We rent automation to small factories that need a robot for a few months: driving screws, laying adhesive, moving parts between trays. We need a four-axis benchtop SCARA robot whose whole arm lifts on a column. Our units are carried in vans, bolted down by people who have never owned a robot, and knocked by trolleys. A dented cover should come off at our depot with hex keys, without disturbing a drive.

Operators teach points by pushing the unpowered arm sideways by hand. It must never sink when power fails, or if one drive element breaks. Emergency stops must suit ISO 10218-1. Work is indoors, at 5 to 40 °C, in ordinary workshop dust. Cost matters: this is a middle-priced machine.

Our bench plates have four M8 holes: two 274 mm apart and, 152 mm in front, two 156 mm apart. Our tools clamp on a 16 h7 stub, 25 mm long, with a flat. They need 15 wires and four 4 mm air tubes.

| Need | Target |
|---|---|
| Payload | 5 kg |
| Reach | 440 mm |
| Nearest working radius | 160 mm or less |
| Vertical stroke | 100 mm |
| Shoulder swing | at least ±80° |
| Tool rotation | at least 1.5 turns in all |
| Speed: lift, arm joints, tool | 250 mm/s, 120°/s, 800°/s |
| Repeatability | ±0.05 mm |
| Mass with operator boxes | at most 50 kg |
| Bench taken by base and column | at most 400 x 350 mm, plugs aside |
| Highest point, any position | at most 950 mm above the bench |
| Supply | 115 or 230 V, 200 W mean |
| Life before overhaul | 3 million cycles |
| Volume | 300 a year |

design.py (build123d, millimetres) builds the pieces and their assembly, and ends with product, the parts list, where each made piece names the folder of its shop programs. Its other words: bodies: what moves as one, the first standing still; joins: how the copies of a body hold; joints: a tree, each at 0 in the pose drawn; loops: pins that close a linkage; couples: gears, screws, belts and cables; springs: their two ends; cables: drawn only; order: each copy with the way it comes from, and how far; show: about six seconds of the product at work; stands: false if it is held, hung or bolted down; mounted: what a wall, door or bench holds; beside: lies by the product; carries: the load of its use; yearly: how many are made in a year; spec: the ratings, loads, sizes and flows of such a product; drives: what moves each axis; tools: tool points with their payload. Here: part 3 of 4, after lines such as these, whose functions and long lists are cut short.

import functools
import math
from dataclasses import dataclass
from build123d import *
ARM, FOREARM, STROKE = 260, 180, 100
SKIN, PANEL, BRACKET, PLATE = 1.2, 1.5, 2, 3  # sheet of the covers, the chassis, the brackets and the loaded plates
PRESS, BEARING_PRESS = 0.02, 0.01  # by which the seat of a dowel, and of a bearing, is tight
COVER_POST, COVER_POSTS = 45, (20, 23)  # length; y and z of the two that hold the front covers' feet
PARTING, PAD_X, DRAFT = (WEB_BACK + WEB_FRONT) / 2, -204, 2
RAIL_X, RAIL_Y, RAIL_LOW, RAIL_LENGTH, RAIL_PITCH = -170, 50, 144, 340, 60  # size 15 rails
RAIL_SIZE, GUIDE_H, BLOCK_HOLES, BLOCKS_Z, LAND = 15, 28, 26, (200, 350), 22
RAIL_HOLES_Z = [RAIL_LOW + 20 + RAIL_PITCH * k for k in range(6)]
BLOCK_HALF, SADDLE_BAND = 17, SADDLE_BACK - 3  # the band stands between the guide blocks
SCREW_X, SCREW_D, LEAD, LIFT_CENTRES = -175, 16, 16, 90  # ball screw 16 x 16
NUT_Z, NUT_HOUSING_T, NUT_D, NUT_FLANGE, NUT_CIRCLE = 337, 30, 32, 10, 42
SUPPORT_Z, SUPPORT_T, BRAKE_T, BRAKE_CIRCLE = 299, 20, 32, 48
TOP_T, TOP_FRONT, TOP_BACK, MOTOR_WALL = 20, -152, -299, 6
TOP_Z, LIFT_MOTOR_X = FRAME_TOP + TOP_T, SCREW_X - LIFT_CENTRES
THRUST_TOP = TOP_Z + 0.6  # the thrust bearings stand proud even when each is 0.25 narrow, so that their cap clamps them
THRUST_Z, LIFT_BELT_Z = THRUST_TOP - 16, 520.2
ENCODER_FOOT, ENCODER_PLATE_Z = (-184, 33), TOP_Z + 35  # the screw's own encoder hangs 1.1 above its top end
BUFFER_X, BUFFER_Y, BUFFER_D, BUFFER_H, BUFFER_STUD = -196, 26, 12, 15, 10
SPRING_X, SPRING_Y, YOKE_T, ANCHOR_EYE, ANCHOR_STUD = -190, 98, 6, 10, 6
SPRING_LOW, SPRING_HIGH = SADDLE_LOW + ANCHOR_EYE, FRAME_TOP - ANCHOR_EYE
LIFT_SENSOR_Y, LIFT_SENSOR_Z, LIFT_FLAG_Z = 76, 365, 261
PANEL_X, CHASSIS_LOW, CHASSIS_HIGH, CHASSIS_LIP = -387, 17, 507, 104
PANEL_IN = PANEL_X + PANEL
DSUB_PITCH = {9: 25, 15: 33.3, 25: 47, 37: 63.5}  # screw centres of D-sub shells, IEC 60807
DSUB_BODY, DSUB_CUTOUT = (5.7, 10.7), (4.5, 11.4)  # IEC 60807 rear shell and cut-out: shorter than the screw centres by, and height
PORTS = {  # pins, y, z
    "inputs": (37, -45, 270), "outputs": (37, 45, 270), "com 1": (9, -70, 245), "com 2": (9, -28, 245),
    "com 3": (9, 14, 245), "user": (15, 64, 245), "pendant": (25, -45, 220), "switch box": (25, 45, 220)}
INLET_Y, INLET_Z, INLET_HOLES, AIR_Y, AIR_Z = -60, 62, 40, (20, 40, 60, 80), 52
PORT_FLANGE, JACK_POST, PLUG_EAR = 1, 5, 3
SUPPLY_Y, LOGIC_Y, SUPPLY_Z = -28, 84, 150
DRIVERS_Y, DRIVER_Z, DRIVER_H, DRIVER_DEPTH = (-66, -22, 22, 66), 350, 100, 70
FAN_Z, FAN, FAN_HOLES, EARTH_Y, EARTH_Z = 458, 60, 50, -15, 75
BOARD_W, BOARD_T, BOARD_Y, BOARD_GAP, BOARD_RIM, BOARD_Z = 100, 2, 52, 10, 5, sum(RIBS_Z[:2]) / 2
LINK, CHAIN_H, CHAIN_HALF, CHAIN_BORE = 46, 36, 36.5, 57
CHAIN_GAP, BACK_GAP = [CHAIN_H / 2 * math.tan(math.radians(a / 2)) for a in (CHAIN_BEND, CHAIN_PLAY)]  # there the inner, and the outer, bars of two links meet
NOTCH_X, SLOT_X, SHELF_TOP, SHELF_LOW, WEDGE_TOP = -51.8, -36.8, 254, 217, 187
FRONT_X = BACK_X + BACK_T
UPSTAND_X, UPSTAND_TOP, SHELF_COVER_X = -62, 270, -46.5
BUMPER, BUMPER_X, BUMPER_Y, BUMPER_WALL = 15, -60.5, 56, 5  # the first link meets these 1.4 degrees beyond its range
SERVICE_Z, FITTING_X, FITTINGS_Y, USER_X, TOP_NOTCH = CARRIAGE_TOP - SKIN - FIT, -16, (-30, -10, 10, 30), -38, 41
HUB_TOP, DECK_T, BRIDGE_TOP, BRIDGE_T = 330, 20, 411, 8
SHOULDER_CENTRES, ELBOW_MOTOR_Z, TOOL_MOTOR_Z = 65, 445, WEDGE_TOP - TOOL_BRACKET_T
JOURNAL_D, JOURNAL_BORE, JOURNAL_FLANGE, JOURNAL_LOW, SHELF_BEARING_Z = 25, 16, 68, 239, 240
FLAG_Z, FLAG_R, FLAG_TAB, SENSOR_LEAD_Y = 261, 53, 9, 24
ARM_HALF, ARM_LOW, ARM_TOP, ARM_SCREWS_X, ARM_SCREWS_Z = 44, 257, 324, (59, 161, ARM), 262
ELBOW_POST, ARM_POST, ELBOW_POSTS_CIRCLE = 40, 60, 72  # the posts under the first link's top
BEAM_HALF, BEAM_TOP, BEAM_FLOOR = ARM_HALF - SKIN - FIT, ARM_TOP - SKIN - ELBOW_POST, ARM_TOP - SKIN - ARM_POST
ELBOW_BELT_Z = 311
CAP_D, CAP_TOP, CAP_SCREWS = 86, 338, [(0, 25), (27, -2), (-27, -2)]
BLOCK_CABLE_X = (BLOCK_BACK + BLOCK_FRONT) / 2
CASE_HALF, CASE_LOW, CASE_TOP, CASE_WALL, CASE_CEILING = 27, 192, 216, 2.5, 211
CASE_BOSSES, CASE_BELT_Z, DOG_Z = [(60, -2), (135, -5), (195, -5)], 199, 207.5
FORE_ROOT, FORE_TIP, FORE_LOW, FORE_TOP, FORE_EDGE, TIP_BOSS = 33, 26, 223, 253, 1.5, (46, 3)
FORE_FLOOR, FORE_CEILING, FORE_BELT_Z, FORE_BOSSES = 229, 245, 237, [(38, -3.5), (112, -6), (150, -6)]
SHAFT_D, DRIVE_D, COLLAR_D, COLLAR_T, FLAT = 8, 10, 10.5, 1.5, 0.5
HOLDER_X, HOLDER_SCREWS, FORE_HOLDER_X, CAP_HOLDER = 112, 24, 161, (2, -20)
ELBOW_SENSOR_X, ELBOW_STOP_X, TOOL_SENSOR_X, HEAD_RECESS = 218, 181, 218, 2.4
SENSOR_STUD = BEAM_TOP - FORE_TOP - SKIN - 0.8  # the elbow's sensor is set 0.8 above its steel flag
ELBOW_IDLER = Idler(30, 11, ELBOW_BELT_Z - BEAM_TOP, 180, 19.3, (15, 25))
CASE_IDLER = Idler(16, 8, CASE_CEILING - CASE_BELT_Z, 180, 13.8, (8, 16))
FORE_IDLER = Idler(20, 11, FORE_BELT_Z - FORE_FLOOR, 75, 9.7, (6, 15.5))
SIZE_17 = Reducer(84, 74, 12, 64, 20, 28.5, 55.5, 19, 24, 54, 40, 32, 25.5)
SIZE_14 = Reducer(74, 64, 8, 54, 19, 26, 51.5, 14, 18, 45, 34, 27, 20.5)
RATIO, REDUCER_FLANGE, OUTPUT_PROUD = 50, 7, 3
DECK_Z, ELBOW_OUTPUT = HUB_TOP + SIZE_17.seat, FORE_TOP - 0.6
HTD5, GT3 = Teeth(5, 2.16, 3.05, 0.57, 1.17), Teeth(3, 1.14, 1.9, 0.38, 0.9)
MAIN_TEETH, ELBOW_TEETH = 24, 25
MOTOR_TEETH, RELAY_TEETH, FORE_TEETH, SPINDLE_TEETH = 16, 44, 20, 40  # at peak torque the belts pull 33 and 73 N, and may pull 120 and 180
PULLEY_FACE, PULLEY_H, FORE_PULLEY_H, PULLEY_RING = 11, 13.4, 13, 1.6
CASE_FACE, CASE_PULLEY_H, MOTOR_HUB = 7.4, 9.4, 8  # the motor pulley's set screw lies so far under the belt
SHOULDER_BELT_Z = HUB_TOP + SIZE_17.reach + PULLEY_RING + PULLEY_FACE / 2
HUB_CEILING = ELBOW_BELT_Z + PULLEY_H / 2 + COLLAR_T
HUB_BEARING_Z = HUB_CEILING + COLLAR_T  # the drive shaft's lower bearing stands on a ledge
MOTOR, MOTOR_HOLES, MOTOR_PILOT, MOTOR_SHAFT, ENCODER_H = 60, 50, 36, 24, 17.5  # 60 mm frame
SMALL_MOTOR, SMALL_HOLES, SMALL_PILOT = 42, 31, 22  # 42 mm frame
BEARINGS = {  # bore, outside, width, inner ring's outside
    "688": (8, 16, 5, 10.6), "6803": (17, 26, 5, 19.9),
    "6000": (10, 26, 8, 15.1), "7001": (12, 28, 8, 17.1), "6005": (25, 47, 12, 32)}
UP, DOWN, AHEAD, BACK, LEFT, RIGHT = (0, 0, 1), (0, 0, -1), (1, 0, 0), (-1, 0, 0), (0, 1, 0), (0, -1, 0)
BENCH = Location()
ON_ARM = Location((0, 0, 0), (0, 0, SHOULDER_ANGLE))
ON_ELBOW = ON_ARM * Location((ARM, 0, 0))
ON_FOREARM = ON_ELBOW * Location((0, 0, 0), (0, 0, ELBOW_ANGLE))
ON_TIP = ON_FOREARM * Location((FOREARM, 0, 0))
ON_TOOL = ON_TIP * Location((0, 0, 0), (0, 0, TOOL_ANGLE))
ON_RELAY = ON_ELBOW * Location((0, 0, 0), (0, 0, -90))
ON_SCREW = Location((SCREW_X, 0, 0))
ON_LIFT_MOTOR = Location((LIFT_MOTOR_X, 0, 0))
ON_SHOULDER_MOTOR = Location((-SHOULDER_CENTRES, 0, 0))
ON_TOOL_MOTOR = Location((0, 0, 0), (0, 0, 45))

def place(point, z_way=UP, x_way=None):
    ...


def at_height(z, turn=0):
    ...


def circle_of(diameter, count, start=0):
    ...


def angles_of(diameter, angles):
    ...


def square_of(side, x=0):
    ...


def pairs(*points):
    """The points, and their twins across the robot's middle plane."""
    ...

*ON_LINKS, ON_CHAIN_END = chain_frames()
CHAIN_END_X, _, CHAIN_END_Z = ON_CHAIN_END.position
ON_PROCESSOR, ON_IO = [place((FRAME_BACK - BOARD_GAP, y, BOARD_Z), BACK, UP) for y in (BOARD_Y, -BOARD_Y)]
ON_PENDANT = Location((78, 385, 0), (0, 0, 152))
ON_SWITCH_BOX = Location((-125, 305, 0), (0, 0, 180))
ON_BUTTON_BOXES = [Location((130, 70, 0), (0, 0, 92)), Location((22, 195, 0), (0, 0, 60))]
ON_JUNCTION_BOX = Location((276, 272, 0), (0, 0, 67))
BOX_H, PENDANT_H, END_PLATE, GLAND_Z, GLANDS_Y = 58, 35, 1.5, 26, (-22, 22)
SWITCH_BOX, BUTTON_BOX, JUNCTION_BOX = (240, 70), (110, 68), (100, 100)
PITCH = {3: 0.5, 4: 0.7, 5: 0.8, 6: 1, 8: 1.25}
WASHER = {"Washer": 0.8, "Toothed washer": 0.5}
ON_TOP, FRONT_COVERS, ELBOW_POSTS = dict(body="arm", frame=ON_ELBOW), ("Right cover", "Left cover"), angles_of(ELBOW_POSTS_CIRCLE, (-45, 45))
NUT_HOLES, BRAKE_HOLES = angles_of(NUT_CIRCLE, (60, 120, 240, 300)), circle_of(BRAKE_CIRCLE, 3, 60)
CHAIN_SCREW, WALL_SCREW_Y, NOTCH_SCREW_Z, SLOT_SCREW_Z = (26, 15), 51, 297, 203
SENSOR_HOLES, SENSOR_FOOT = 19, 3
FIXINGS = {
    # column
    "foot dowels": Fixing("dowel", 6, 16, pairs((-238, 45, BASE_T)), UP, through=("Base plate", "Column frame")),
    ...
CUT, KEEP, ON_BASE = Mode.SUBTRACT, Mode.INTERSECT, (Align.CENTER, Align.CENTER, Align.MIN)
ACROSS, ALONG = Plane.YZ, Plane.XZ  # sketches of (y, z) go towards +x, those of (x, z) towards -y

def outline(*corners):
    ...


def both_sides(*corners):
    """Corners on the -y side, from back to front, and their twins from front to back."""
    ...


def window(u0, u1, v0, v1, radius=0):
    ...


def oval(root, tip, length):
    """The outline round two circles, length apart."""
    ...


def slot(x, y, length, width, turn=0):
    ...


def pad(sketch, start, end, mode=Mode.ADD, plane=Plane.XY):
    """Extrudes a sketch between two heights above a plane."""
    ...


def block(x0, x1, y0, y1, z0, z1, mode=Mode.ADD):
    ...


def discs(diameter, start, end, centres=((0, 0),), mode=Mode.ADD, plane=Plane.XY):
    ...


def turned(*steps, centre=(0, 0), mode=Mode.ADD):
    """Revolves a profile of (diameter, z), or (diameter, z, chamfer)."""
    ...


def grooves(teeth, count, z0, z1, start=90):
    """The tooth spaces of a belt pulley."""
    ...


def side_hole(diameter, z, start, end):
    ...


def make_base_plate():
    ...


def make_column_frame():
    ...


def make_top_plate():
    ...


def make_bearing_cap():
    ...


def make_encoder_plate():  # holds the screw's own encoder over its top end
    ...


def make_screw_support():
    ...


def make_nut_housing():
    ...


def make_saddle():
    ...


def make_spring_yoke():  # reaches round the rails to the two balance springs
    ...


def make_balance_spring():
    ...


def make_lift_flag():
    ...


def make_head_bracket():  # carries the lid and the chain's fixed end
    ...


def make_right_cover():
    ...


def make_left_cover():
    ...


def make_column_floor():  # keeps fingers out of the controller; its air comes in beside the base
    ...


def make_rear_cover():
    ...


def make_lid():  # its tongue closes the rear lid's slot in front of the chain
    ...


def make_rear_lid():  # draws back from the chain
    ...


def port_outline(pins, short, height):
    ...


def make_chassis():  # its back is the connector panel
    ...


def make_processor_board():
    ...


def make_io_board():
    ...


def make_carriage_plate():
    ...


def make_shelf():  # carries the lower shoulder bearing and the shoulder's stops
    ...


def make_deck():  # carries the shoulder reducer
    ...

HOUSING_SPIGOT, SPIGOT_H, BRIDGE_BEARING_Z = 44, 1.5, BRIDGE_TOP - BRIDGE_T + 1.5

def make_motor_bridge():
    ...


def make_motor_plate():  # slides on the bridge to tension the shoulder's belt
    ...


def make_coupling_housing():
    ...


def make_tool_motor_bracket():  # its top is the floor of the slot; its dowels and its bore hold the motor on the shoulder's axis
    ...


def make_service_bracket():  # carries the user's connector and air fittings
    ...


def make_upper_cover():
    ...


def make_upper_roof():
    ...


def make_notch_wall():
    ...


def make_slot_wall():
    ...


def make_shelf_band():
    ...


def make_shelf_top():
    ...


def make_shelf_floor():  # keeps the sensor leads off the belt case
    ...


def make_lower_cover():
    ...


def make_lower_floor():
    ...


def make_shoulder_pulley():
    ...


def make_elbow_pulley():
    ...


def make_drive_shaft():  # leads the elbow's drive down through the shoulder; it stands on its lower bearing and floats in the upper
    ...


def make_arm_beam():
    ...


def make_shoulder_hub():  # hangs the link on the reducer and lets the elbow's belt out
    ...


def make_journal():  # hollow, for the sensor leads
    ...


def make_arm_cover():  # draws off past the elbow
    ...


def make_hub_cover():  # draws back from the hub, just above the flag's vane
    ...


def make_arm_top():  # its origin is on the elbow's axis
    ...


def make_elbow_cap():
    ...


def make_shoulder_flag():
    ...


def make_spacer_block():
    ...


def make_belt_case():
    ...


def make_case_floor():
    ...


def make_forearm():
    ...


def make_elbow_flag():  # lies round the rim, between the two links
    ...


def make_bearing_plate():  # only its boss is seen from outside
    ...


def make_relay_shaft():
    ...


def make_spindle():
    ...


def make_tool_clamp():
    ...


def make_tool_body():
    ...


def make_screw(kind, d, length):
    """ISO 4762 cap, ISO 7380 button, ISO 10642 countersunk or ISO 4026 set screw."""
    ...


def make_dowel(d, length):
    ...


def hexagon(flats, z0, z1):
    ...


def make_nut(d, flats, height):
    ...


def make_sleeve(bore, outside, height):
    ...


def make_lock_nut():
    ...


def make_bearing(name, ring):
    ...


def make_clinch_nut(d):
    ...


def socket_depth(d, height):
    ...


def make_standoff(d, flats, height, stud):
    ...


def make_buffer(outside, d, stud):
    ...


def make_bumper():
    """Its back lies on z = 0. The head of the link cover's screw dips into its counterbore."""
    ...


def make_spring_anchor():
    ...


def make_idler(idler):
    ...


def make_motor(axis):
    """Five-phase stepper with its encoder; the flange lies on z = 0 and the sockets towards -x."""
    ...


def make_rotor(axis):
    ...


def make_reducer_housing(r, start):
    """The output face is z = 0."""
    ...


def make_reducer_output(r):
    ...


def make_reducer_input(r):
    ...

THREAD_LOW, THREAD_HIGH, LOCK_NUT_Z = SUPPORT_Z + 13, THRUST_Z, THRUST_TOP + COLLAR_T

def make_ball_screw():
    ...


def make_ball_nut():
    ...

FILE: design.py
def make_brake():
    """Spring-applied, with its own friction flange on z = 0; it hangs below."""
    with BuildPart() as brake:
        turned((15, 0), (56, 0), (56, -3), (54, -3), (54, -11), (56, -11), (56, -BRAKE_T, 0.6), (15, -BRAKE_T), (15, -8.1), (41, -8.1), (41, -3), (15, -3))
        discs(3.2, -BRAKE_T, 0, BRAKE_HOLES, CUT)
    return brake.part


def make_brake_disc():
    with BuildPart() as disc:
        turned((0, -3.05), (40.5, -3.05), (40.5, -8.05), (14.9, -8.05), (14.9, -13), (0, -13))
        pad(Face(Wire.make_circle(SHAFT_D / 2)) & window(-9, SHAFT_D / 2 - FLAT, -9, 9), -13, 0, CUT)
    return disc.part


def rail_section(play=0):
    w, n = RAIL_SIZE / 2 + play, 5.5 + play
    return outline(*[(v, u) for u, v in both_sides((-play, -w), (4, -w), (6, -n), (9, -n), (11, -w), (RAIL_SIZE + play, -w))])


def make_rail():
    """Its underside lies on z = 0, and it runs along x from its lower end."""
    holes = [(z - RAIL_LOW, 0) for z in RAIL_HOLES_Z]
    with BuildPart() as rail:
        pad(rail_section(), 0, RAIL_LENGTH, plane=ACROSS)
        discs(4.5, 0, RAIL_SIZE, holes, CUT)
        discs(7.5, 9.7, RAIL_SIZE, holes, CUT)
    return rail.part


def make_guide_block():
    with BuildPart() as guide:
        block(-19.7, 19.7, -BLOCK_HALF, BLOCK_HALF, 4.3, GUIDE_H)
        block(-30.7, 30.7, -16.5, 16.5, 4.3, GUIDE_H - 1)  # end caps with wipers
        pad(rail_section(0.03), -31, 31, CUT, ACROSS)
        discs(4, GUIDE_H - 5, GUIDE_H, square_of(BLOCK_HOLES), CUT)
    return guide.part


def make_flanged_pulley(teeth, count, height, flange, start=90):
    """Bore 8, its middle on z = 0, one set screw between the teeth."""
    tip, face = 2 * (teeth.radius(count) - teeth.line), height / 2 - 1.2
    with BuildPart() as pulley:
        turned((SHAFT_D, -height / 2), (flange, -height / 2), (flange, -face), (tip, -face), (tip, face), (flange, face), (flange, height / 2), (SHAFT_D, height / 2))
        grooves(teeth, count, -face, face, start)
        side_hole(4, 0, 0, flange)
    return pulley.part


def case_pulley(count, bore, flange, hub, hub_end):
    """Two flanges, and a hub on one side; the belt's middle is z = 0."""
    tip, face, end = 2 * (GT3.radius(count) - GT3.line), CASE_FACE / 2, CASE_PULLEY_H / 2
    turned((0, -end), (flange, -end), (flange, -face), (tip, -face), (tip, face), (flange, face), (flange, end), (0, end))
    grooves(GT3, count, -face, face)
    discs(hub, math.copysign(end, hub_end), hub_end)
    discs(bore, -math.copysign(end, hub_end), hub_end, mode=CUT)


def make_motor_pulley():
    with BuildPart() as pulley:
        case_pulley(MOTOR_TEETH, 5, 18, 14, -MOTOR_HUB - 3)
        side_hole(3, -MOTOR_HUB, 0, 8)
    return pulley.part


def make_relay_pulley():
    with BuildPart() as pulley:
        case_pulley(RELAY_TEETH, SHAFT_D, 46, 18, DOG_Z - CASE_BELT_Z + 3)
        side_hole(3, DOG_Z - CASE_BELT_Z, -10, 10)
    return pulley.part


def make_belt(teeth, width, first, second, centres, idler=None):
    """An endless belt round two pulleys of so many teeth, along x; an idler presses on its back on the +y side."""
    wheels = [(Vector(0, 0), teeth.radius(first)), (Vector(centres, 0), teeth.radius(second))]
    if idler:
        wheels.insert(1, (Vector(idler.x, idler.y), -idler.d / 2 - teeth.back))
    normals = []  # of each straight run, clockwise
    for (a, ra), (b, rb) in zip(wheels, [*wheels[1:], wheels[0]]):
        normals.append(math.atan2(b.Y - a.Y, b.X - a.X) + math.acos((ra - rb) / (b - a).length))

    def loop(out):
        edges, on = [], lambda wheel, angle: wheel[0] + Vector(math.cos(angle), math.sin(angle)) * (wheel[1] + out)
        for a, b, normal, following in zip(wheels, [*wheels[1:], wheels[0]], normals, [*normals[1:], normals[0]]):
            sweep = -((normal - following) % math.tau) if b[1] > 0 else (following - normal) % math.tau
            edges += [Edge.make_line(on(a, normal), on(b, normal)), Edge.make_three_point_arc(on(b, normal), on(b, normal + sweep / 2), on(b, following))]
        return edges

    line, points = loop(0), []
    lengths = [edge.length for edge in line]
    count = round(sum(lengths) / teeth.pitch)
    tooth = [(-0.48, 0.02), (-0.28, 0.88), (0.28, 0.88), (0.48, 0.02)]
    for k in range(count):
        for u, depth in tooth:
            s, i = (k * sum(lengths) / count + u * teeth.width) % sum(lengths), 0
            while s > lengths[i]:
                s, i = s - lengths[i], i + 1
            inward = line[i].tangent_at(s / lengths[i]).cross(Vector(UP))
            points.append(line[i].position_at(s / lengths[i]) + inward * (teeth.line + depth * teeth.depth - 0.04))
    with BuildPart() as belt:
        pad(Face(Wire(loop(teeth.back)), [Wire.make_polygon(points)]), -width / 2, width / 2)
    return belt.part


def make_coupling():
    with BuildPart() as coupling:
        turned((SHAFT_D, 1.5), (19, 1.5, 0.4), (19, 8.5), (14, 8.5), (14, 11.5), (19, 11.5), (19, 18.5, 0.4), (SHAFT_D, 18.5))
        for z in (5.5, 14.5):
            side_hole(4, z, 0, 10)
    return coupling.part


def make_fork_sensor():
    """Its foot lies on z = 0, and a flag passes along x."""
    with BuildPart() as sensor:
        block(-13, 13, -6.7, 6.7, 0, SENSOR_FOOT)
        block(-3.5, 3.5, -6.7, 6.7, 0, 16)
        block(-4, 4, -2.5, 2.5, 7.5, 16, CUT)
        discs(3.2, 0, SENSOR_FOOT, [(u * SENSOR_HOLES / 2, 0) for u in (-1, 1)], CUT)
    return sensor.part


def make_barrel_sensor():
    with BuildPart() as sensor:
        discs(5, -SENSOR_STUD, 0)
        hexagon(7, 0, 2.5)
        discs(5, 0, 8)
    return sensor.part


def make_screw_encoder():
    with BuildPart() as encoder:
        block(-12, 12, -12, 12, 0, 12)
        discs(3, 7, 12, pairs((0, 8.5)), CUT)
    return encoder.part


def make_block_sensor():
    with BuildPart() as sensor:
        block(-5, 18, -4, 4, -7.4, 0)
        discs(3.2, -7.4, 0, mode=CUT)
    return sensor.part


CHEEK, CHAIN_PIN, DRUM = 3, 8, 16


def inner_cheeks(back, pin):
    """The drum and pins on which the next link turns."""
    half = CHAIN_HALF - CHEEK - 0.3
    pad(outline((back, -DRUM), (pin + DRUM, -DRUM, DRUM), (pin + DRUM, DRUM, DRUM), (back, DRUM)), -half, half, plane=ALONG)
    discs(CHAIN_PIN, -CHAIN_HALF, CHAIN_HALF, [(pin, 0)], plane=ALONG)
    discs(3, -CHAIN_HALF, CHAIN_HALF, [(pin, 0)], CUT, ALONG)
    block(back, pin + DRUM, -CHAIN_BORE / 2, CHAIN_BORE / 2, -12.5, 12.5, CUT)
    block(pin + 1, pin + DRUM, -CHAIN_BORE / 2, CHAIN_BORE / 2, -DRUM, 0, CUT)


def make_chain_link():
    """One closed link; x runs from its eyes to its pins, z to the outside of the bend."""
    edge, inner = CHAIN_H / 2, CHAIN_HALF - CHEEK
    with BuildPart() as link:
        inner_cheeks(0, LINK)
        block(BACK_GAP, LINK - BACK_GAP, -inner, inner, DRUM - 0.1, edge)
        block(CHAIN_GAP, LINK - CHAIN_GAP, -inner, inner, -edge, 0.1 - DRUM)
        discs(2 * DRUM + 1, -inner, inner, mode=CUT, plane=ALONG)
        block(0, CHAIN_GAP, -inner, inner, -edge, 0, CUT)
        cheek = outline((-edge, -edge, edge), (LINK - 6, -edge), (LINK, edge), (-edge, edge, edge)) - Face(Wire.make_circle(edge + 0.6)).moved(Location((LINK, 0, 0)))
        for side in (-1, 1):
            pad(cheek, side * inner, side * CHAIN_HALF, plane=ALONG)
            pad(window(18.5, LINK - 19, -DRUM, DRUM), side * (inner - 1), side * inner, plane=ALONG)
            for recess in (slot(4, 11, 10, 7), slot(4, -11.5, 10, 5), window(24, 32, 11, 14)):
                pad(recess, side * (CHAIN_HALF - 0.8), side * CHAIN_HALF, CUT, ALONG)
        discs(CHAIN_PIN + 0.1, -CHAIN_HALF, CHAIN_HALF, mode=CUT, plane=ALONG)
    return link.part


def tie_comb(back, way):
    """Between the two layers of cables; each is tied to a tooth."""
    block(back, back + 3 * way, -CHAIN_HALF + CHEEK, CHAIN_HALF - CHEEK, -0.75, 0.75)
    for y in range(-24, 25, 8):
        block(back + 3 * way, back + 8 * way, y - 2, y + 2, -0.75, 0.75)


def make_chain_start():
    with BuildPart() as bracket:
        inner_cheeks(-36, 0)
        block(-36, -18, -CHAIN_BORE / 2, CHAIN_BORE / 2, -DRUM, DRUM, CUT)
        block(-36, -CHAIN_GAP, -CHAIN_BORE / 2 - 2, CHAIN_BORE / 2 + 2, -CHAIN_H / 2, -DRUM)
        block(-18, -BACK_GAP, -CHAIN_BORE / 2 - 2, CHAIN_BORE / 2 + 2, DRUM, CHAIN_H / 2)  # keeps the first link from leaning back
        tie_comb(-32, -1)
        discs(4.5, -CHAIN_H, 0, pairs((-CHAIN_SCREW[0], CHAIN_SCREW[1])), CUT)
    return bracket.part


def make_chain_end():
    back, inner = FRONT_X - CHAIN_END_X, CHAIN_HALF - CHEEK
    with BuildPart() as bracket:
        for side in (-1, 1):
            pad(outline((-17, -17, 17), (8, -17), (8, back), (34, back), (34, 17), (-17, 17, 17)), side * inner, side * CHAIN_HALF, plane=ALONG)
        for notch in angles_of(32, (145, 215)):
            pad(slot(*notch, 6, 5, math.degrees(math.atan2(notch[1], notch[0]))), -CHAIN_HALF, CHAIN_HALF, CUT, ALONG)
        block(8, 34, -inner, inner, back, back + 2)
        block(2 * BACK_GAP, 8, -CHAIN_HALF, CHAIN_HALF, DRUM + 0.5, CHAIN_H / 2)  # keeps the last link from leaning forward
        discs(CHAIN_PIN + 0.1, -CHAIN_HALF, CHAIN_HALF, mode=CUT, plane=ALONG)
        tie_comb(31, 1)
        discs(4.5, back, 0, pairs(CHAIN_SCREW), CUT)
    return bracket.part


def make_cable_holder():
    with BuildPart() as holder:
        pad(window(-7, 7, -17, 17, 3), 0, 3)
        pad(outline((-8.7, 1), (8.7, 1), (8.7, 20.2, 8.5), (-8.7, 20.2, 8.5)), -5, 5, plane=ACROSS)
        discs(14, -6, 6, [(0, 11.5)], CUT, ACROSS)
        discs(3.2, 0, 3, pairs((0, HOLDER_SCREWS / 2)), CUT)
    return holder.part


def make_air_fitting():
    """Bulkhead union for 4 mm tube; its hexagon bears on z = 0."""
    with BuildPart() as fitting:
        turned((0, -14), (8, -14), (8, -11), (12, -11), (12, 12, 0.8), (8, 12), (8, 13.5), (10, 13.5), (10, 15), (0, 15))
        hexagon(14, 0, 4)
        discs(4.05, -14, 15, mode=CUT)
    return fitting.part


def d_shell(half):
    return outline((4.2 - half, 4, 2), (5.6 - half, -4, 2), (half - 5.6, -4, 2), (half - 4.2, 4, 2))


def make_port(pins):
    """D-sub socket; its flange bears on z = 0, and its long side lies along x."""
    half = DSUB_PITCH[pins] / 2
    with BuildPart() as port:
        pad(window(-half - 3, half + 3, -6.2, 6.2, 1), 0, PORT_FLANGE)
        pad(d_shell(half), PORT_FLANGE, 7)
        pad(port_outline(pins, *DSUB_BODY), -8, 0)
        discs(3.2, 0, PORT_FLANGE, [(-half, 0), (half, 0)], CUT)
    return port.part


def make_dust_cap(pins):
    half = DSUB_PITCH[pins] / 2
    with BuildPart() as cap:
        pad(window(3.2 - half, half - 3.2, -5.5, 5.5, 2), 2, 9)
        pad(d_shell(half - PRESS), 1, 7, CUT)
    return cap.part


def make_plug(pins):
    """D-sub cable plug; its ears are screwed to the socket's jack posts."""
    half, ear = DSUB_PITCH[pins] / 2, PORT_FLANGE + JACK_POST
    with BuildPart() as hood:
        pad(window(3.2 - half, half - 3.2, -5.5, 5.5, 2), 2, ear)
        pad(outline(*[(v, u) for u, v in both_sides((ear, -half - 3), (ear + PLUG_EAR, -half - 3), (ear + PLUG_EAR, 3.5 - half), (24, 3.5 - half), (42, -8))]), -7.5, 7.5, plane=ALONG)
        pad(d_shell(half), 1, 7, CUT)
        discs(3.2, ear, ear + PLUG_EAR, [(-half, 0), (half, 0)], CUT)
    return hood.part


def make_supply(length, width, height, holes):
    """Enclosed supply; it seats on z = 0, with its terminals at the -x end."""
    with BuildPart() as supply:
        block(-length / 2, length / 2, -width / 2, width / 2, 0, height)
        block(-length / 2, 14 - length / 2, -width / 2, width / 2, 16, height, CUT)
        for k in range(int(length / 8) - 3):  # vents
            block(20 - length / 2 + 8 * k, 23 - length / 2 + 8 * k, 6 - width / 2, width / 2 - 6, height - 1, height, CUT)
        discs(3, 0, 4, [(-holes / 2, 0), (holes / 2, 0)], CUT)
    return supply.part


def make_driver():
    with BuildPart() as driver:
        block(-DRIVER_H / 2 - 10, DRIVER_H / 2 + 10, -18, 18, 0, 2)
        block(-DRIVER_H / 2, DRIVER_H / 2, -18, 6, 0, DRIVER_DEPTH)
        for z in range(8, DRIVER_DEPTH, 10):  # cooling fins
            block(-DRIVER_H / 2, DRIVER_H / 2, 6, 18, z, z + 2)
        discs(3.4, 0, 2, [(-55, 0), (55, 0)], CUT)
    return driver.part


def make_fan():
    with BuildPart() as fan:
        pad(window(-FAN / 2, FAN / 2, -FAN / 2, FAN / 2, 4), 0, 25)
        discs(FAN - 3, 0, 25, mode=CUT)
        discs(28, 0, 24)
        for turn in (0, 90):
            pad(slot(0, 0, FAN - 4, 3, turn), 0, 3)
        extrude([at_height(5, 360 * k / 7) * outline((12, -2), (27, 5), (26.5, 6.5), (12, 0)) for k in range(7)], amount=17, dir=UP)
        discs(4.4, 0, 25, square_of(FAN_HOLES), CUT)
    return fan.part


def make_inlet():
    with BuildPart() as inlet:
        pad(window(-25.75, 25.75, -25, 25, 4), 0, 3)
        block(-23.7, 23.7, -13.7, 13.7, -40, 0)
        pad(outline((-21, -8), (4, -8), (4, 4), (0, 8), (-17, 8), (-21, 4)), -16, 3, CUT)
        discs(3, -16, -2, [(-15.5, -2), (-8.5, 2), (-1.5, -2)])
        block(10, 21, -9, 9, 3, 6.5)  # rocker
        discs(3.4, 0, 3, pairs((0, INLET_HOLES / 2)), CUT)
    return inlet.part

def make_earth_tag():
    with BuildPart() as tag:
        pad(oval(4, 2.5, 12), 0, 0.8)
        discs(4, 8, 17, [(0, 2)], plane=ACROSS)
        discs(4.3, 0, 0.8, mode=CUT)
    return tag.part


def make_toothed_washer():
    with BuildPart() as washer:
        pad(outline(*[p for k in range(16) for p in angles_of(8 - 1.6 * (k % 2), (22.5 * k - 6, 22.5 * k + 6))]), 0, 0.5)
        discs(4.3, 0, 0.5, mode=CUT)
    return washer.part


def make_cable_bush(hole, bore):
    with BuildPart() as bush:
        turned((bore, -5, 0.4), (hole + 2 * PRESS, -5), (hole + 2 * PRESS, 0), (hole + 3, 0), (hole + 3, 1.5), (bore, 1.5, 0.6))
    return bush.part


def make_stop_head():
    with BuildPart() as head:
        turned((0, 1), (20, 1), (20, 8), (30, 8), (30, 16), (26, 19), (14, 21), (0, 21))
    return head.part


def make_stop_plate():
    with BuildPart() as plate:
        discs(43, 0, 1)
    return plate.part


def make_push_button():
    with BuildPart() as button:
        pad(window(-9, 9, -12, 12, 1), 0, 8)
        chamfer(button.edges().group_by(Axis.Z)[-1], 0.8)
    return button.part


def make_bezel():
    with BuildPart() as bezel:
        pad(window(-10.5, 10.5, -13.5, 13.5, 1.5), 0, 5)
        pad(slot(0, 14, 4, 6, 90), 0, 3)
        pad(window(-9, 9, -12, 12, 1), 0, 5, CUT)
    return bezel.part


def make_dome(d, height, edge):
    """A round key, a toggle or a screw's head on one of the boxes."""
    with BuildPart() as dome:
        discs(d, 0, height)
        fillet(dome.edges().sort_by(Axis.Z)[-1], edge)
    return dome.part


def make_gland(flats, bore):
    with BuildPart() as gland:
        hexagon(flats, 0, 5)
        discs(flats - 4, 5, 11)
        hexagon(flats - 1, 11, 20)
        turned((0, 20), (flats - 2, 20), (bore + 6, 25), (0, 25))
        discs(bore, 0, 25, mode=CUT)
    return gland.part


def box_plan(size, corner, more=0):
    return window(-size[0] / 2 - more, size[0] / 2 + more, -size[1] / 2 - more, size[1] / 2 + more, corner)


def make_enclosure(size, corner, wall=2.5):
    with BuildPart() as case:
        pad(box_plan(size, corner), 0, BOX_H)
        fillet(case.edges().group_by(Axis.Z)[-1], corner / 2)
        pad(box_plan(size, corner, -wall), wall, BOX_H - wall, CUT)
    return case.part


def make_end_plate():
    with BuildPart() as plate:
        pad(window(1 - SWITCH_BOX[1] / 2, SWITCH_BOX[1] / 2 - 1, 1, BOX_H - 1, 1), -SWITCH_BOX[0] / 2 - END_PLATE, -SWITCH_BOX[0] / 2, plane=ACROSS)
    return plate.part


def make_junction_box():
    half, lid = JUNCTION_BOX[0] / 2, BOX_H - 10
    with BuildPart() as case:
        pad(box_plan(JUNCTION_BOX, 12), 0, lid)
        pad(box_plan(JUNCTION_BOX, 13.5, 1.5), lid, BOX_H)  # the lid laps over the box
        fillet(case.edges().group_by(Axis.Z)[-1], 3)
        discs(26, half - 1, half, [(y, GLAND_Z) for y in GLANDS_Y], CUT, ACROSS)  # knock-outs
        for side in (-1, 1):
            discs(26, side * (half - 1), side * half, [(x, GLAND_Z) for x in GLANDS_Y], CUT, ALONG)
            pad(outline((side * (half - 9), 0), (side * (half - 2), -8), (side * (half - 2), 8)), BOX_H - 1.5, BOX_H, CUT)  # a screwdriver lifts the lid here
            block(-10, 10, side * half, side * (half + 7), lid - 6, lid)  # lugs
            block(-7, 7, side * (half + 1.5), side * (half + 5), lid - 6, lid, CUT)
        pad(box_plan(JUNCTION_BOX, 10, -2.5), 2.5, BOX_H - 2.5, CUT)
    return case.part


def make_pendant():
    with BuildPart() as case:
        pad(outline(*both_sides((0, -42, 4), (200, -42, 4), (200, -84, 6), (308, -84, 6))), 0, PENDANT_H)
        fillet(case.edges().group_by(Axis.Z)[-1], 2)
        pad(window(203, 305, -81, 81, 5), PENDANT_H, PENDANT_H + 3)  # raised bezel round the display
        chamfer(case.edges().group_by(Axis.Z)[-1], 1.5)
        pad(window(216, 292, -62, 62, 2), PENDANT_H - 2, PENDANT_H + 3, CUT)
        pad(window(4, 192, -37, 37, 2), PENDANT_H - 0.5, PENDANT_H, CUT)
    return case.part


def make_pendant_plug():
    with BuildPart() as plug:
        pad(outline(*both_sides((-42, -8), (-22, -20), (0, -20))), 11, 25)
        discs(4, -52, -20, [(-17, 18), (17, 18)], plane=ACROSS)  # locking screws
    return plug.part


def make_keypad():
    with BuildPart() as keypad:
        pad(window(4, 192, -37, 37, 2), PENDANT_H - 0.5, PENDANT_H)
        for u in range(8):
            for v in range(5):
                block(62 + 16 * u, 74 + 16 * u, 14 * v - 33, 14 * v - 23, PENDANT_H, PENDANT_H + 0.6)
    return keypad.part


def make_pane(u0, u1, half, z0, z1):
    with BuildPart() as pane:
        pad(window(u0, u1, -half, half, 2), z0, z1)
    return pane.part


# ================================================================ where everything goes
SCREW_NAME = {"cap": "Cap screw", "button": "Button screw", "sunk": "Countersunk screw", "set": "Set screw"}
SCREW_STANDARD = {"cap": "ISO4762", "button": "ISO7380", "sunk": "ISO10642", "set": "ISO4026"}
STUDS = {"lower buffers": "Buffer", "upper buffers": "Buffer", "elbow stop": "Elbow stop", "elbow sensor": "Elbow sensor",
         "upper anchors": "Spring anchor", "lower anchors": "Spring anchor", "standoffs": "Board standoff", "ports": "Jack post", "user port": "Jack post",
         "front posts": "Cover post", "encoder posts": "Encoder post", "notch posts": "Cover post", "slot posts": "Slot post", "arm post": "Arm post", "elbow posts": "Elbow post"}
POSTS = {  # thread, across flats, height, stud
    "Board standoff": (3, 5.5, BOARD_GAP, 6), "Jack post": (3, 4.75, JACK_POST, 6), "Arm post": (3, 5.5, ARM_POST, 5), "Elbow post": (3, 5.5, ELBOW_POST, 6),
    "Cover post": (4, 7, COVER_POST, 8), "Encoder post": (4, 7, ENCODER_PLATE_Z - TOP_Z, 8), "Slot post": (4, 7, SLOT_X - SKIN - FRONT_X, 8)}
ROLES = ("screw", "washer", "nut")


def piece_of(key, role="screw"):
    f = FIXINGS[key]
    if role != "screw":
        return getattr(f, role) and f"{getattr(f, role)} M{f.d}"
    return STUDS[key] if f.kind == "stud" else f"Dowel {f.d}x{f.length}" if f.kind == "dowel" else f"{SCREW_NAME[f.kind]} M{f.d}x{f.length}"


def seat_of(f, role, start, way):
    if role == "nut":
        return place(start + way * (f.grip + f.open_at), way)
    if role == "washer":
        return place(start, way)
    return place(start - way * f.length / 2, way) if f.kind == "dowel" else place(start, -way)


def fitted(piece, shape):
    """A copy of a screw, stud, dowel, washer or nut at each of its seats."""
    return [f.frame * seat_of(f, role, *seat) * shape for key, f in FIXINGS.items() for role in ROLES if piece_of(key, role) == piece for seat in f.seats()]


def posts(piece):
    return fitted(piece, make_standoff(*POSTS[piece]))


def screws(kind, d, length):
    return fitted(f"{SCREW_NAME[kind]} M{d}x{length}", make_screw(kind, d, length))


def dowels(d, length):
    return fitted(f"Dowel {d}x{length}", make_dowel(d, length))


def copies(piece, *numbers):
    return [f"{piece}-{n}" for n in numbers or (1,)]


def names_of(key, role="screw"):
    """The screws, washers or nuts of one fixing."""
    keys, piece = list(FIXINGS), piece_of(key, role)
    before = sum(len(FIXINGS[k].seats()) for k in keys[:keys.index(key)] if piece_of(k, role) == piece)
    return copies(piece, *range(before + 1, before + 1 + len(FIXINGS[key].seats()))) if piece else []


AT_LIFT_MOTOR = ON_LIFT_MOTOR * at_height(TOP_Z - MOTOR_WALL)
AT_SHOULDER_MOTOR = ON_SHOULDER_MOTOR * place((0, 0, BRIDGE_TOP + PLATE), DOWN, AHEAD)
AT_ELBOW_MOTOR = place((0, 0, ELBOW_MOTOR_Z), DOWN, AHEAD)
AT_688 = [ON_ARM * at_height(HUB_BEARING_Z), at_height(BRIDGE_BEARING_Z), ON_ELBOW * at_height(FORE_CEILING),
          ON_ELBOW * at_height(FORE_FLOOR - BEARINGS["688"][2]), ON_TIP * at_height(FORE_CEILING)]
AT_7001 = [ON_SCREW * at_height(THRUST_Z + k * BEARINGS["7001"][2]) for k in (0, 1)]
AT_6000, AT_6005, AT_6803 = ON_SCREW * at_height(SUPPORT_Z + 2), at_height(SHELF_BEARING_Z), ON_TIP * at_height(FORE_FLOOR - BEARINGS["6803"][2])
AT_PORT = {name: place((PANEL_X, y, z), BACK, LEFT) for name, (_, y, z) in PORTS.items()}
AT_USER_PORT = place((USER_X, 0, SERVICE_Z), UP, LEFT)
AT_FITTINGS = [*[place((FITTING_X, y, SERVICE_Z), UP, AHEAD) for y in FITTINGS_Y], *[place((PANEL_X, y, AIR_Z), BACK, UP) for y in AIR_Y]]
AT_HOLDERS = [ON_ARM * Location((HOLDER_X, 0, ARM_TOP)), ON_ELBOW * Location((*CAP_HOLDER, CAP_TOP)), ON_FOREARM * Location((FORE_HOLDER_X, 0, FORE_TOP))]
AT_MOTOR_SUPPLY, AT_LOGIC_SUPPLY = place((PANEL_IN, SUPPLY_Y, SUPPLY_Z), AHEAD, LEFT), place((PANEL_IN, LOGIC_Y, SUPPLY_Z), AHEAD, DOWN)
AT_JOURNAL_BUSHES = [ON_ARM * at_height(BEAM_FLOOR), ON_ARM * place((0, 0, JOURNAL_LOW), DOWN)]
AT_SWITCH_PLUG = ON_SWITCH_BOX * Location((-SWITCH_BOX[0] / 2 - END_PLATE, 0, 8))
AT_PENDANT_STOP, AT_SWITCH_STOP = ON_PENDANT * Location((30, 0, PENDANT_H)), ON_SWITCH_BOX * Location((-80, 0, BOX_H))
AT_BOX_STOPS = [box * Location((25, 0, BOX_H)) for box in ON_BUTTON_BOXES]
AT_START_BUTTONS = [box * Location((-28, 0, BOX_H)) for box in ON_BUTTON_BOXES]
AT_BOX_SCREWS = [box * place((x, side * BUTTON_BOX[1] / 2, 5), (0, side, 0)) for box in ON_BUTTON_BOXES for x in (-33, 33) for side in (-1, 1)]
JUNCTION_GLANDS = [ON_JUNCTION_BOX * place((-JUNCTION_BOX[0] / 2, y, GLAND_Z), BACK, LEFT) for y in GLANDS_Y]
BOX_GLANDS = [box * place((BUTTON_BOX[0] / 2, 0, GLAND_Z), AHEAD, LEFT) for box in ON_BUTTON_BOXES]

if __name__ == "__main__":
    pulley, bumper, bush = make_flanged_pulley(HTD5, MAIN_TEETH, PULLEY_H, 42), make_bumper(), make_cable_bush(JOURNAL_BORE, 7)
    box_plug, bezel, toggle, box_screw, big_gland = make_pendant_plug(), make_bezel(), make_dome(5, 8, 2), make_dome(5.5, 2, 1.5), make_gland(30, 16)
    fitting, holder, fork, link, driver = make_air_fitting(), make_cable_holder(), make_fork_sensor(), make_chain_link(), make_driver()
    rail, guide, spring, fitting_nut = make_rail(), make_guide_block(), make_balance_spring(), make_nut(12, 15, 2.5)
    stop_head, stop_plate, button, gland = make_stop_head(), make_stop_plate(), make_push_button(), make_gland(22, 7.2)
    inner, outer = [{name: make_bearing(name, ring) for name in BEARINGS} for ring in ("inner", "outer")]
    shim, plug = make_sleeve(SHAFT_D, COLLAR_D, COLLAR_T), make_plug(25)
    port, button_box = {pins: make_port(pins) for pins in DSUB_PITCH}, make_enclosure(BUTTON_BOX, 2)
    assembly = Compound(children=[
        BENCH * make_base_plate(),  # Base plate-1
        BENCH * make_column_frame(),  # Column frame-1
        BENCH * make_top_plate(),  # Top plate-1
        BENCH * make_bearing_cap(),  # Bearing cap-1
        BENCH * make_encoder_plate(),  # Encoder plate-1
        BENCH * make_screw_support(),  # Screw support-1
        BENCH * make_head_bracket(),  # Head bracket-1
        BENCH * make_chassis(),  # Chassis-1
        BENCH * make_column_floor(),  # Column floor-1
        BENCH * make_right_cover(),  # Right cover-1
        BENCH * make_left_cover(),  # Left cover-1
        BENCH * make_rear_cover(),  # Rear cover-1
        BENCH * make_lid(),  # Lid-1
        BENCH * make_rear_lid(),  # Rear lid-1
        ON_PROCESSOR * make_processor_board(),  # Processor board-1
        ON_IO * make_io_board(),  # IO board-1
        BENCH * make_nut_housing(),  # Nut housing-1
        BENCH * make_saddle(),  # Saddle-1
        BENCH * make_spring_yoke(),  # Spring yoke-1
        *[Location(foot) * spring for foot in pairs((SPRING_X, SPRING_Y, SPRING_LOW))],  # Balance spring
        BENCH * make_lift_flag(),  # Lift flag-1
        BENCH * make_carriage_plate(),  # Carriage plate-1
        BENCH * make_shelf(),  # Shelf-1
        BENCH * make_deck(),  # Deck-1
        BENCH * make_motor_bridge(),  # Motor bridge-1
        BENCH * make_motor_plate(),  # Motor plate-1
        BENCH * make_coupling_housing(),  # Coupling housing-1
        BENCH * make_tool_motor_bracket(),  # Tool motor bracket-1
        BENCH * make_service_bracket(),  # Service bracket-1
        BENCH * make_upper_cover(),  # Upper cover-1
        BENCH * make_upper_roof(),  # Upper roof-1
        BENCH * make_notch_wall(),  # Notch wall-1
        BENCH * make_slot_wall(),  # Slot wall-1
        BENCH * make_shelf_band(),  # Shelf band-1
        BENCH * make_shelf_top(),  # Shelf top-1
        BENCH * make_shelf_floor(),  # Shelf floor-1
        BENCH * make_lower_cover(),  # Lower cover-1
        BENCH * make_lower_floor(),  # Lower floor-1
        BENCH * make_shoulder_pulley(),  # Shoulder pulley-1
        ON_ARM * make_drive_shaft(),  # Drive shaft-1
        ON_ARM * make_arm_beam(),  # Arm beam-1
        ON_ARM * make_shoulder_hub(),  # Shoulder hub-1
        ON_ARM * make_journal(),  # Journal-1
        ON_ARM * make_arm_cover(),  # Arm cover-1
        ON_ARM * make_hub_cover(),  # Hub cover-1
        ON_ELBOW * make_arm_top(),  # Arm top-1
        ON_ARM * make_shoulder_flag(),  # Shoulder flag-1
        ON_ARM * make_spacer_block(),  # Spacer block-1
        ON_ARM * make_belt_case(),  # Belt case-1
        ON_ARM * make_case_floor(),  # Case floor-1
        ON_ELBOW * make_elbow_cap(),  # Elbow cap-1
        ON_ELBOW * make_elbow_pulley(),  # Elbow pulley-1
        ON_FOREARM * make_forearm(),  # Forearm-1
        ON_FOREARM * make_elbow_flag(),  # Elbow flag-1
        ON_FOREARM * make_bearing_plate(),  # Bearing plate-1
        ON_RELAY * make_relay_shaft(),  # Relay shaft-1
        ON_TOOL * make_spindle(),  # Spindle-1
        ON_TOOL * make_tool_clamp(),  # Tool clamp-1
        ON_TOOL * make_tool_body(),  # Tool body-1
        AT_LIFT_MOTOR * make_motor("lift"),  # Lift motor-1
        AT_LIFT_MOTOR * make_rotor("lift"),  # Lift rotor-1
        AT_SHOULDER_MOTOR * at_height(0, 90) * make_motor("shoulder"),  # Shoulder motor-1
        AT_SHOULDER_MOTOR * make_rotor("shoulder"),  # Shoulder rotor-1
        AT_ELBOW_MOTOR * make_motor("elbow"),  # Elbow motor-1
        ON_ARM * AT_ELBOW_MOTOR * make_rotor("elbow"),  # Elbow rotor-1
        ON_TOOL_MOTOR * at_height(TOOL_MOTOR_Z) * make_motor("tool"),  # Tool motor-1
        ON_ARM * at_height(TOOL_MOTOR_Z) * make_rotor("tool"),  # Tool rotor-1
        at_height(HUB_TOP) * make_reducer_housing(SIZE_17, 0),  # Shoulder reducer housing-1
        ON_ARM * at_height(HUB_TOP) * make_reducer_output(SIZE_17),  # Shoulder reducer output-1
        at_height(HUB_TOP) * make_reducer_input(SIZE_17),  # Shoulder reducer input-1
        ON_ELBOW * at_height(ELBOW_OUTPUT) * make_reducer_housing(SIZE_14, 22.5),  # Elbow reducer housing-1
        ON_FOREARM * at_height(ELBOW_OUTPUT) * make_reducer_output(SIZE_14),  # Elbow reducer output-1
        ON_ELBOW * at_height(ELBOW_OUTPUT) * make_reducer_input(SIZE_14),  # Elbow reducer input-1
        ON_SCREW * make_ball_screw(),  # Ball screw-1
        ON_SCREW * at_height(NUT_Z) * make_ball_nut(),  # Ball nut-1
        ON_SCREW * at_height(SUPPORT_Z) * make_brake(),  # Brake-1
        ON_SCREW * at_height(SUPPORT_Z) * make_brake_disc(),  # Brake disc-1
        ON_SCREW * at_height(THRUST_TOP) * make_sleeve(12, 17, COLLAR_T),  # Thrust collar-1
        ON_SCREW * at_height(SUPPORT_Z - 3) * make_sleeve(SHAFT_D, 12, 4),  # Brake spacer-1
        ON_SCREW * at_height(LOCK_NUT_Z) * make_lock_nut(),  # Lock nut-1
        ON_SCREW * at_height(ENCODER_PLATE_Z - 12) * make_screw_encoder(),  # Screw encoder-1
        ON_SCREW * at_height(LIFT_BELT_Z + PULLEY_H / 2 - 3) * make_dowel(4, 3),  # Encoder magnet-1
        *[place((RAIL_X, y, RAIL_LOW), AHEAD, UP) * rail for y in (-RAIL_Y, RAIL_Y)],  # Rail
        *[place((RAIL_X, y, z), AHEAD, UP) * guide for y in (-RAIL_Y, RAIL_Y) for z in BLOCKS_Z],  # Guide block
        *[at * inner["7001"] for at in AT_7001],  # Bearing 7001 inner
        *[at * outer["7001"] for at in AT_7001],  # Bearing 7001 outer
        AT_6000 * inner["6000"],  # Bearing 6000 inner-1
        AT_6000 * outer["6000"],  # Bearing 6000 outer-1
        AT_6005 * inner["6005"],  # Bearing 6005 inner-1
        AT_6005 * outer["6005"],  # Bearing 6005 outer-1
        AT_6803 * inner["6803"],  # Bearing 6803 inner-1
        AT_6803 * outer["6803"],  # Bearing 6803 outer-1
        *[at * inner["688"] for at in AT_688],  # Bearing 688 inner
        *[at * outer["688"] for at in AT_688],  # Bearing 688 outer
        ON_ARM * Location((ELBOW_IDLER.x, ELBOW_IDLER.y, BEAM_TOP)) * make_idler(ELBOW_IDLER),  # Elbow idler-1
        ON_ARM * place((CASE_IDLER.x, CASE_IDLER.y, CASE_CEILING), DOWN) * make_idler(CASE_IDLER),  # Case idler-1
        ON_FOREARM * Location((FORE_IDLER.x, FORE_IDLER.y, FORE_FLOOR)) * make_idler(FORE_IDLER),  # Forearm idler-1
        *[at * at_height(z) * pulley for at, z in ((ON_LIFT_MOTOR, LIFT_BELT_Z), (ON_SCREW, LIFT_BELT_Z), (ON_SHOULDER_MOTOR, SHOULDER_BELT_Z), (ON_ARM, ELBOW_BELT_Z))],  # Main pulley
        ON_RELAY * at_height(FORE_BELT_Z) * make_flanged_pulley(GT3, FORE_TEETH, FORE_PULLEY_H, 23),  # Forearm pulley-1
        ON_TOOL * at_height(FORE_BELT_Z) * make_flanged_pulley(GT3, SPINDLE_TEETH, FORE_PULLEY_H, 42),  # Spindle pulley-1
        *[at * at_height(z - COLLAR_T) * shim for at, z in ((ON_RELAY, FORE_CEILING), (ON_TOOL, FORE_CEILING), (ON_ARM, HUB_BEARING_Z), (ON_ARM, HUB_CEILING))],  # Spacer ring
        ON_ARM * at_height(CASE_BELT_Z) * make_motor_pulley(),  # Motor pulley-1
        ON_RELAY * at_height(CASE_BELT_Z) * make_relay_pulley(),  # Relay pulley-1
        ON_ARM * at_height(BRIDGE_TOP) * make_coupling(),  # Coupling-1
        ON_LIFT_MOTOR * at_height(LIFT_BELT_Z) * make_belt(HTD5, 9, MAIN_TEETH, MAIN_TEETH, LIFT_CENTRES),  # Lift belt-1
        ON_SHOULDER_MOTOR * at_height(SHOULDER_BELT_Z) * make_belt(HTD5, 9, MAIN_TEETH, MAIN_TEETH, SHOULDER_CENTRES),  # Shoulder belt-1
        ON_ARM * at_height(ELBOW_BELT_Z) * make_belt(HTD5, 9, MAIN_TEETH, ELBOW_TEETH, ARM, ELBOW_IDLER),  # Elbow belt-1
        ON_ARM * at_height(CASE_BELT_Z) * make_belt(GT3, 6, MOTOR_TEETH, RELAY_TEETH, ARM, CASE_IDLER),  # Case belt-1
        ON_FOREARM * at_height(FORE_BELT_Z) * make_belt(GT3, 9, FORE_TEETH, SPINDLE_TEETH, FOREARM, FORE_IDLER),  # Forearm belt-1
        place((PAD_X, LIFT_SENSOR_Y, LIFT_SENSOR_Z), AHEAD, UP) * fork,  # Fork sensor-1
        place((UPSTAND_X, 0, FLAG_Z), AHEAD, LEFT) * fork,  # Fork sensor-2
        ON_ARM * Location((TOOL_SENSOR_X, 0, CASE_CEILING)) * make_block_sensor(),  # Tool sensor-1
        *fitted("Elbow sensor", make_barrel_sensor()),  # Elbow sensor
        *fitted("Buffer", make_buffer(BUFFER_D, 4, BUFFER_STUD)),  # Buffer
        *[place(back, AHEAD, UP) * bumper for back in pairs((BUMPER_X, BUMPER_Y, ARM_SCREWS_Z))],  # Bumper
        *fitted("Elbow stop", make_buffer(12, 6, 10)),  # Elbow stop
        *fitted("Spring anchor", make_spring_anchor()),  # Spring anchor
        *posts("Board standoff"),  # Board standoff
        *posts("Jack post"),  # Jack post
        *posts("Arm post"),  # Arm post
        *posts("Elbow post"),  # Elbow post
        *posts("Cover post"),  # Cover post
        *posts("Slot post"),  # Slot post
        *posts("Encoder post"),  # Encoder post
        *fitted("Clinch nut M3", make_clinch_nut(3)),  # Clinch nut M3
        *fitted("Clinch nut M4", make_clinch_nut(4)),  # Clinch nut M4
        *fitted("Jack nut M3", make_nut(3, 4.75, 1.8)),  # Jack nut M3
        *fitted("Washer M4", make_sleeve(4.3, 9, WASHER["Washer"])),  # Washer M4
        *fitted("Toothed washer M4", make_toothed_washer()),  # Toothed washer M4
        ON_LINKS[0] * make_chain_start(),  # Chain start-1
        *[at * link for at in ON_LINKS],  # Chain link
        ON_CHAIN_END * make_chain_end(),  # Chain end-1
        *[at * holder for at in AT_HOLDERS],  # Cable holder
        *[at * fitting for at in AT_FITTINGS],  # Air fitting
        *[at * at_height(-sheet - 2.5) * fitting_nut for at, sheet in zip(AT_FITTINGS, [BRACKET] * 4 + [PANEL] * 4)],  # Fitting nut
        *[AT_PORT[name] * port[9] for name in ("com 1", "com 2", "com 3")],  # Serial port
        *[at * port[15] for at in (AT_PORT["user"], AT_USER_PORT)],  # User port
        *[AT_PORT[name] * port[25] for name in ("pendant", "switch box")],  # Operator port
        *[AT_PORT[name] * port[37] for name in ("inputs", "outputs")],  # Signal port
        AT_USER_PORT * make_dust_cap(15),  # Dust cap-1
        *[AT_PORT[name] * plug for name in ("pendant", "switch box")],  # Operator plug
        AT_PORT["inputs"] * make_plug(37),  # Signal plug-1
        AT_MOTOR_SUPPLY * make_supply(159, 97, 38, 78),  # Motor supply-1
        AT_LOGIC_SUPPLY * make_supply(78, 51, 28, 55),  # Logic supply-1
        *[place((PANEL_IN, y, DRIVER_Z), AHEAD, UP) * driver for y in DRIVERS_Y],  # Driver
        place((PANEL_IN, 0, FAN_Z), AHEAD, UP) * make_fan(),  # Fan-1
        place((PANEL_X, INLET_Y, INLET_Z), BACK, LEFT) * make_inlet(),  # Mains inlet-1
        place((PANEL_IN, EARTH_Y, EARTH_Z), AHEAD) * make_toothed_washer(),  # Earth washer-1
        place((PANEL_IN + 0.5, EARTH_Y, EARTH_Z), AHEAD, RIGHT) * make_earth_tag(),  # Earth tag-1
        ON_ARM * Location((BLOCK_CABLE_X, 0, CASE_TOP)) * make_cable_bush(10, 7.5),  # Cable bush-1
        *[at * bush for at in AT_JOURNAL_BUSHES],  # Journal bush
        ON_PENDANT * make_pendant(),  # Pendant-1
        ON_PENDANT * box_plug,  # Pendant plug-1
        ON_PENDANT * make_keypad(),  # Pendant keypad-1
        ON_PENDANT * make_pane(216, 292, 62, PENDANT_H - 2, PENDANT_H - 1),  # Pendant display-1
        AT_PENDANT_STOP * stop_plate,  # Pendant stop plate-1
        AT_PENDANT_STOP * stop_head,  # Pendant stop-1
        ON_SWITCH_BOX * make_enclosure(SWITCH_BOX, 2),  # Switch box-1
        ON_SWITCH_BOX * make_end_plate(),  # Switch box end-1
        AT_SWITCH_PLUG * box_plug,  # Switch box plug-1
        ON_SWITCH_BOX * make_pane(25, 65, 24, BOX_H, BOX_H + 0.5),  # Switch box display-1
        AT_SWITCH_STOP * stop_plate,  # Switch box stop plate-1
        AT_SWITCH_STOP * stop_head,  # Switch box stop-1
        ON_SWITCH_BOX * Location((-38, 0, BOX_H)) * button,  # Mode key-1
        ON_SWITCH_BOX * Location((-15, 0, BOX_H)) * button,  # Run key-1
        ON_SWITCH_BOX * Location((100, 0, BOX_H)) * make_dome(16, 10, 1.5),  # Reset key-1
        *[ON_SWITCH_BOX * Location((80, y, BOX_H)) * toggle for y in (-12, 12)],  # Switch box toggle
        ON_SWITCH_BOX * Location((5, 0, BOX_H)) * button,  # Program key-1
        *[box * button_box for box in ON_BUTTON_BOXES],  # Button box
        *[at * stop_plate for at in AT_BOX_STOPS],  # Button box stop plate
        *[at * stop_head for at in AT_BOX_STOPS],  # Button box stop
        *[at * button for at in AT_START_BUTTONS],  # Start button
        *[at * bezel for at in AT_START_BUTTONS],  # Start button bezel
        *[at * box_screw for at in AT_BOX_SCREWS],  # Button box screw
        *[at * gland for at in BOX_GLANDS],  # Button box gland
        ON_JUNCTION_BOX * make_junction_box(),  # Junction box-1
        *[at * big_gland for at in JUNCTION_GLANDS],  # Junction box gland
        *screws("cap", 3, 6),  # Cap screw M3x6
        *screws("cap", 3, 8),  # Cap screw M3x8
        *screws("cap", 3, 12),  # Cap screw M3x12
        *screws("cap", 3, 14),  # Cap screw M3x14
        *screws("cap", 3, 16),  # Cap screw M3x16
        *screws("cap", 3, 40),  # Cap screw M3x40
        *screws("cap", 4, 6),  # Cap screw M4x6
        *screws("cap", 4, 8),  # Cap screw M4x8
        *screws("cap", 4, 10),  # Cap screw M4x10
        *screws("cap", 4, 12),  # Cap screw M4x12
        *screws("cap", 4, 16),  # Cap screw M4x16
        *screws("cap", 4, 20),  # Cap screw M4x20
        *screws("cap", 4, 30),  # Cap screw M4x30
        *screws("cap", 4, 50),  # Cap screw M4x50
        *screws("cap", 5, 16),  # Cap screw M5x16
        *screws("cap", 5, 25),  # Cap screw M5x25
        *screws("cap", 5, 50),  # Cap screw M5x50
        *screws("cap", 6, 16),  # Cap screw M6x16
        *screws("cap", 6, 20),  # Cap screw M6x20
        *screws("cap", 6, 25),  # Cap screw M6x25
        *screws("cap", 8, 20),  # Cap screw M8x20
        *screws("button", 3, 4),  # Button screw M3x4
        *screws("button", 3, 5),  # Button screw M3x5
        *screws("button", 3, 6),  # Button screw M3x6
        *screws("button", 3, 8),  # Button screw M3x8
        *screws("button", 3, 20),  # Button screw M3x20
        *screws("button", 4, 6),  # Button screw M4x6
        *screws("button", 4, 8),  # Button screw M4x8
        *screws("button", 4, 12),  # Button screw M4x12
        *screws("sunk", 4, 12),  # Countersunk screw M4x12
        *screws("set", 3, 4),  # Set screw M3x4
        *screws("set", 4, 4),  # Set screw M4x4
        *screws("set", 4, 5),  # Set screw M4x5
        *screws("set", 4, 8),  # Set screw M4x8
        *screws("set", 5, 10),  # Set screw M5x10
        *dowels(3, 6),  # Dowel 3x6
        *dowels(4, 8),  # Dowel 4x8
        *dowels(4, 12),  # Dowel 4x12
        *dowels(5, 16),  # Dowel 5x16
        *dowels(6, 16),  # Dowel 6x16
    ])

# ================================================================ product
ALUMINIUM, SHEET, STAINLESS = "aluminium 6061-T6", "steel DC01", "stainless steel 303"
WHITE, BLUE, ZINC = "#e6e3d8 paint", "#4d7391 paint", "zinc steel"
MADE = [
    (ALUMINIUM, WHITE, ["Base plate", "Tool motor bracket", "Spacer block", "Forearm"]),
    (ALUMINIUM, BLUE, ["Elbow cap", "Belt case"]),
    (ALUMINIUM, "aluminium", ["Top plate", "Screw support", "Nut housing", "Saddle", "Carriage plate", "Shelf", "Deck", "Motor bridge", "Coupling housing",
                              "Arm beam", "Shoulder hub", "Shoulder pulley", "Elbow pulley", "Bearing plate", "Tool clamp", "Tool body"]),
    ("aluminium A356", "aluminium", ["Column frame"]),
    (SHEET, WHITE, [*FRONT_COVERS, "Rear cover", "Lid", "Rear lid", "Upper cover", "Upper roof", "Notch wall", "Slot wall", "Shelf band", "Shelf top", "Shelf floor",
                    "Lower cover", "Lower floor", "Arm cover", "Hub cover", "Arm top", "Service bracket"]),
    (SHEET, BLUE, ["Case floor"]),
    (SHEET, ZINC, ["Bearing cap", "Encoder plate", "Head bracket", "Chassis", "Column floor", "Motor plate", "Lift flag", "Shoulder flag", "Elbow flag"]),
    ("mild steel S235", ZINC, ["Spring yoke"]),
    ("spring steel", "steel", ["Balance spring"]),
    ("steel C45", "blackened steel", ["Journal"]),
    (STAINLESS, "stainless steel", ["Drive shaft", "Relay shaft", "Spindle"]),
    ("FR4", "green plastic", ["Processor board", "IO board"]),
]


def tapped(d, points, z0, z1, male=False, pitch=None):
    return [{"male": male, "d": d, "pitch": pitch or PITCH[d], "from": [x, y, z0], "to": [x, y, z1]} for x, y in points]


def tapped_across(d, z, x0, x1):
    return [{"male": False, "d": d, "pitch": PITCH[d], "from": [x0, 0, z], "to": [x1, 0, z]}]


def bought(name, finish, material, grams, threads=None):
    return {"bought": name, "finish": finish, "material": material, "grams": grams, **({"threads": threads} if threads else {})}

def motor_pieces(axis, torque, amps, grams):
    small = axis == "tool"
    name = f"five-phase stepper motor {SMALL_MOTOR if small else MOTOR} mm, {torque} N m, 24 V {amps} A, with encoder and index"
    threads = tapped(3, square_of(SMALL_HOLES), 0, -5) if small else tapped(4, square_of(MOTOR_HOLES), 0, -10)
    return {f"{axis.title()} motor": bought(name, "black paint", "steel", round(0.75 * grams), threads), f"{axis.title()} rotor": bought(name, "steel", "steel", round(0.25 * grams))}


def reducer_pieces(joint, size, r, grams):
    name = f"hollow strain wave reducer, size {size}, {RATIO} to 1, with crossed-roller output"
    threads = [None, tapped(3, circle_of(r.output_circle, r.screws), 0, 5), tapped(3, circle_of(r.input_circle, 6), r.reach, r.reach - 5)]
    return {f"{joint} reducer {part}": bought(name, "steel", "steel", g, t) for part, g, t in zip(("housing", "output", "input"), grams, threads)}


def post_piece(d, flats, height, stud):
    threads = tapped(d, AXIS, 0, -stud, male=True) + tapped(d, AXIS, height, height - socket_depth(d, height))
    return bought(f"hexagon standoff M{d} x {height:.0f} + {stud}, male and female", "brass", "brass", round(0.0072 * flats**2 * height, 1), threads)


def idler_piece(idler, grams):
    return bought(f"flat belt idler {idler.d} x {idler.width} on ball bearings, pin tapped M4", "steel", "steel", grams, tapped(4, AXIS, 0, 8))


def unit(name, **parts):
    return {piece.replace("_", " "): bought(name, finish, "ABS", grams) for piece, (finish, grams) in parts.items()}


AXIS = [(0, 0)]
BALL_SCREW, GUIDE, BRAKE = "ball screw 16 x 16, ends machined, with flanged nut", "profile rail size 15 with two blocks", "spring-applied brake 24 V 9 W, 1 N m"
CHAIN, THRUST = "closed cable chain 36 x 73, pitch 46, R100, with end brackets and tie combs", "angular-contact ball bearing 7001"
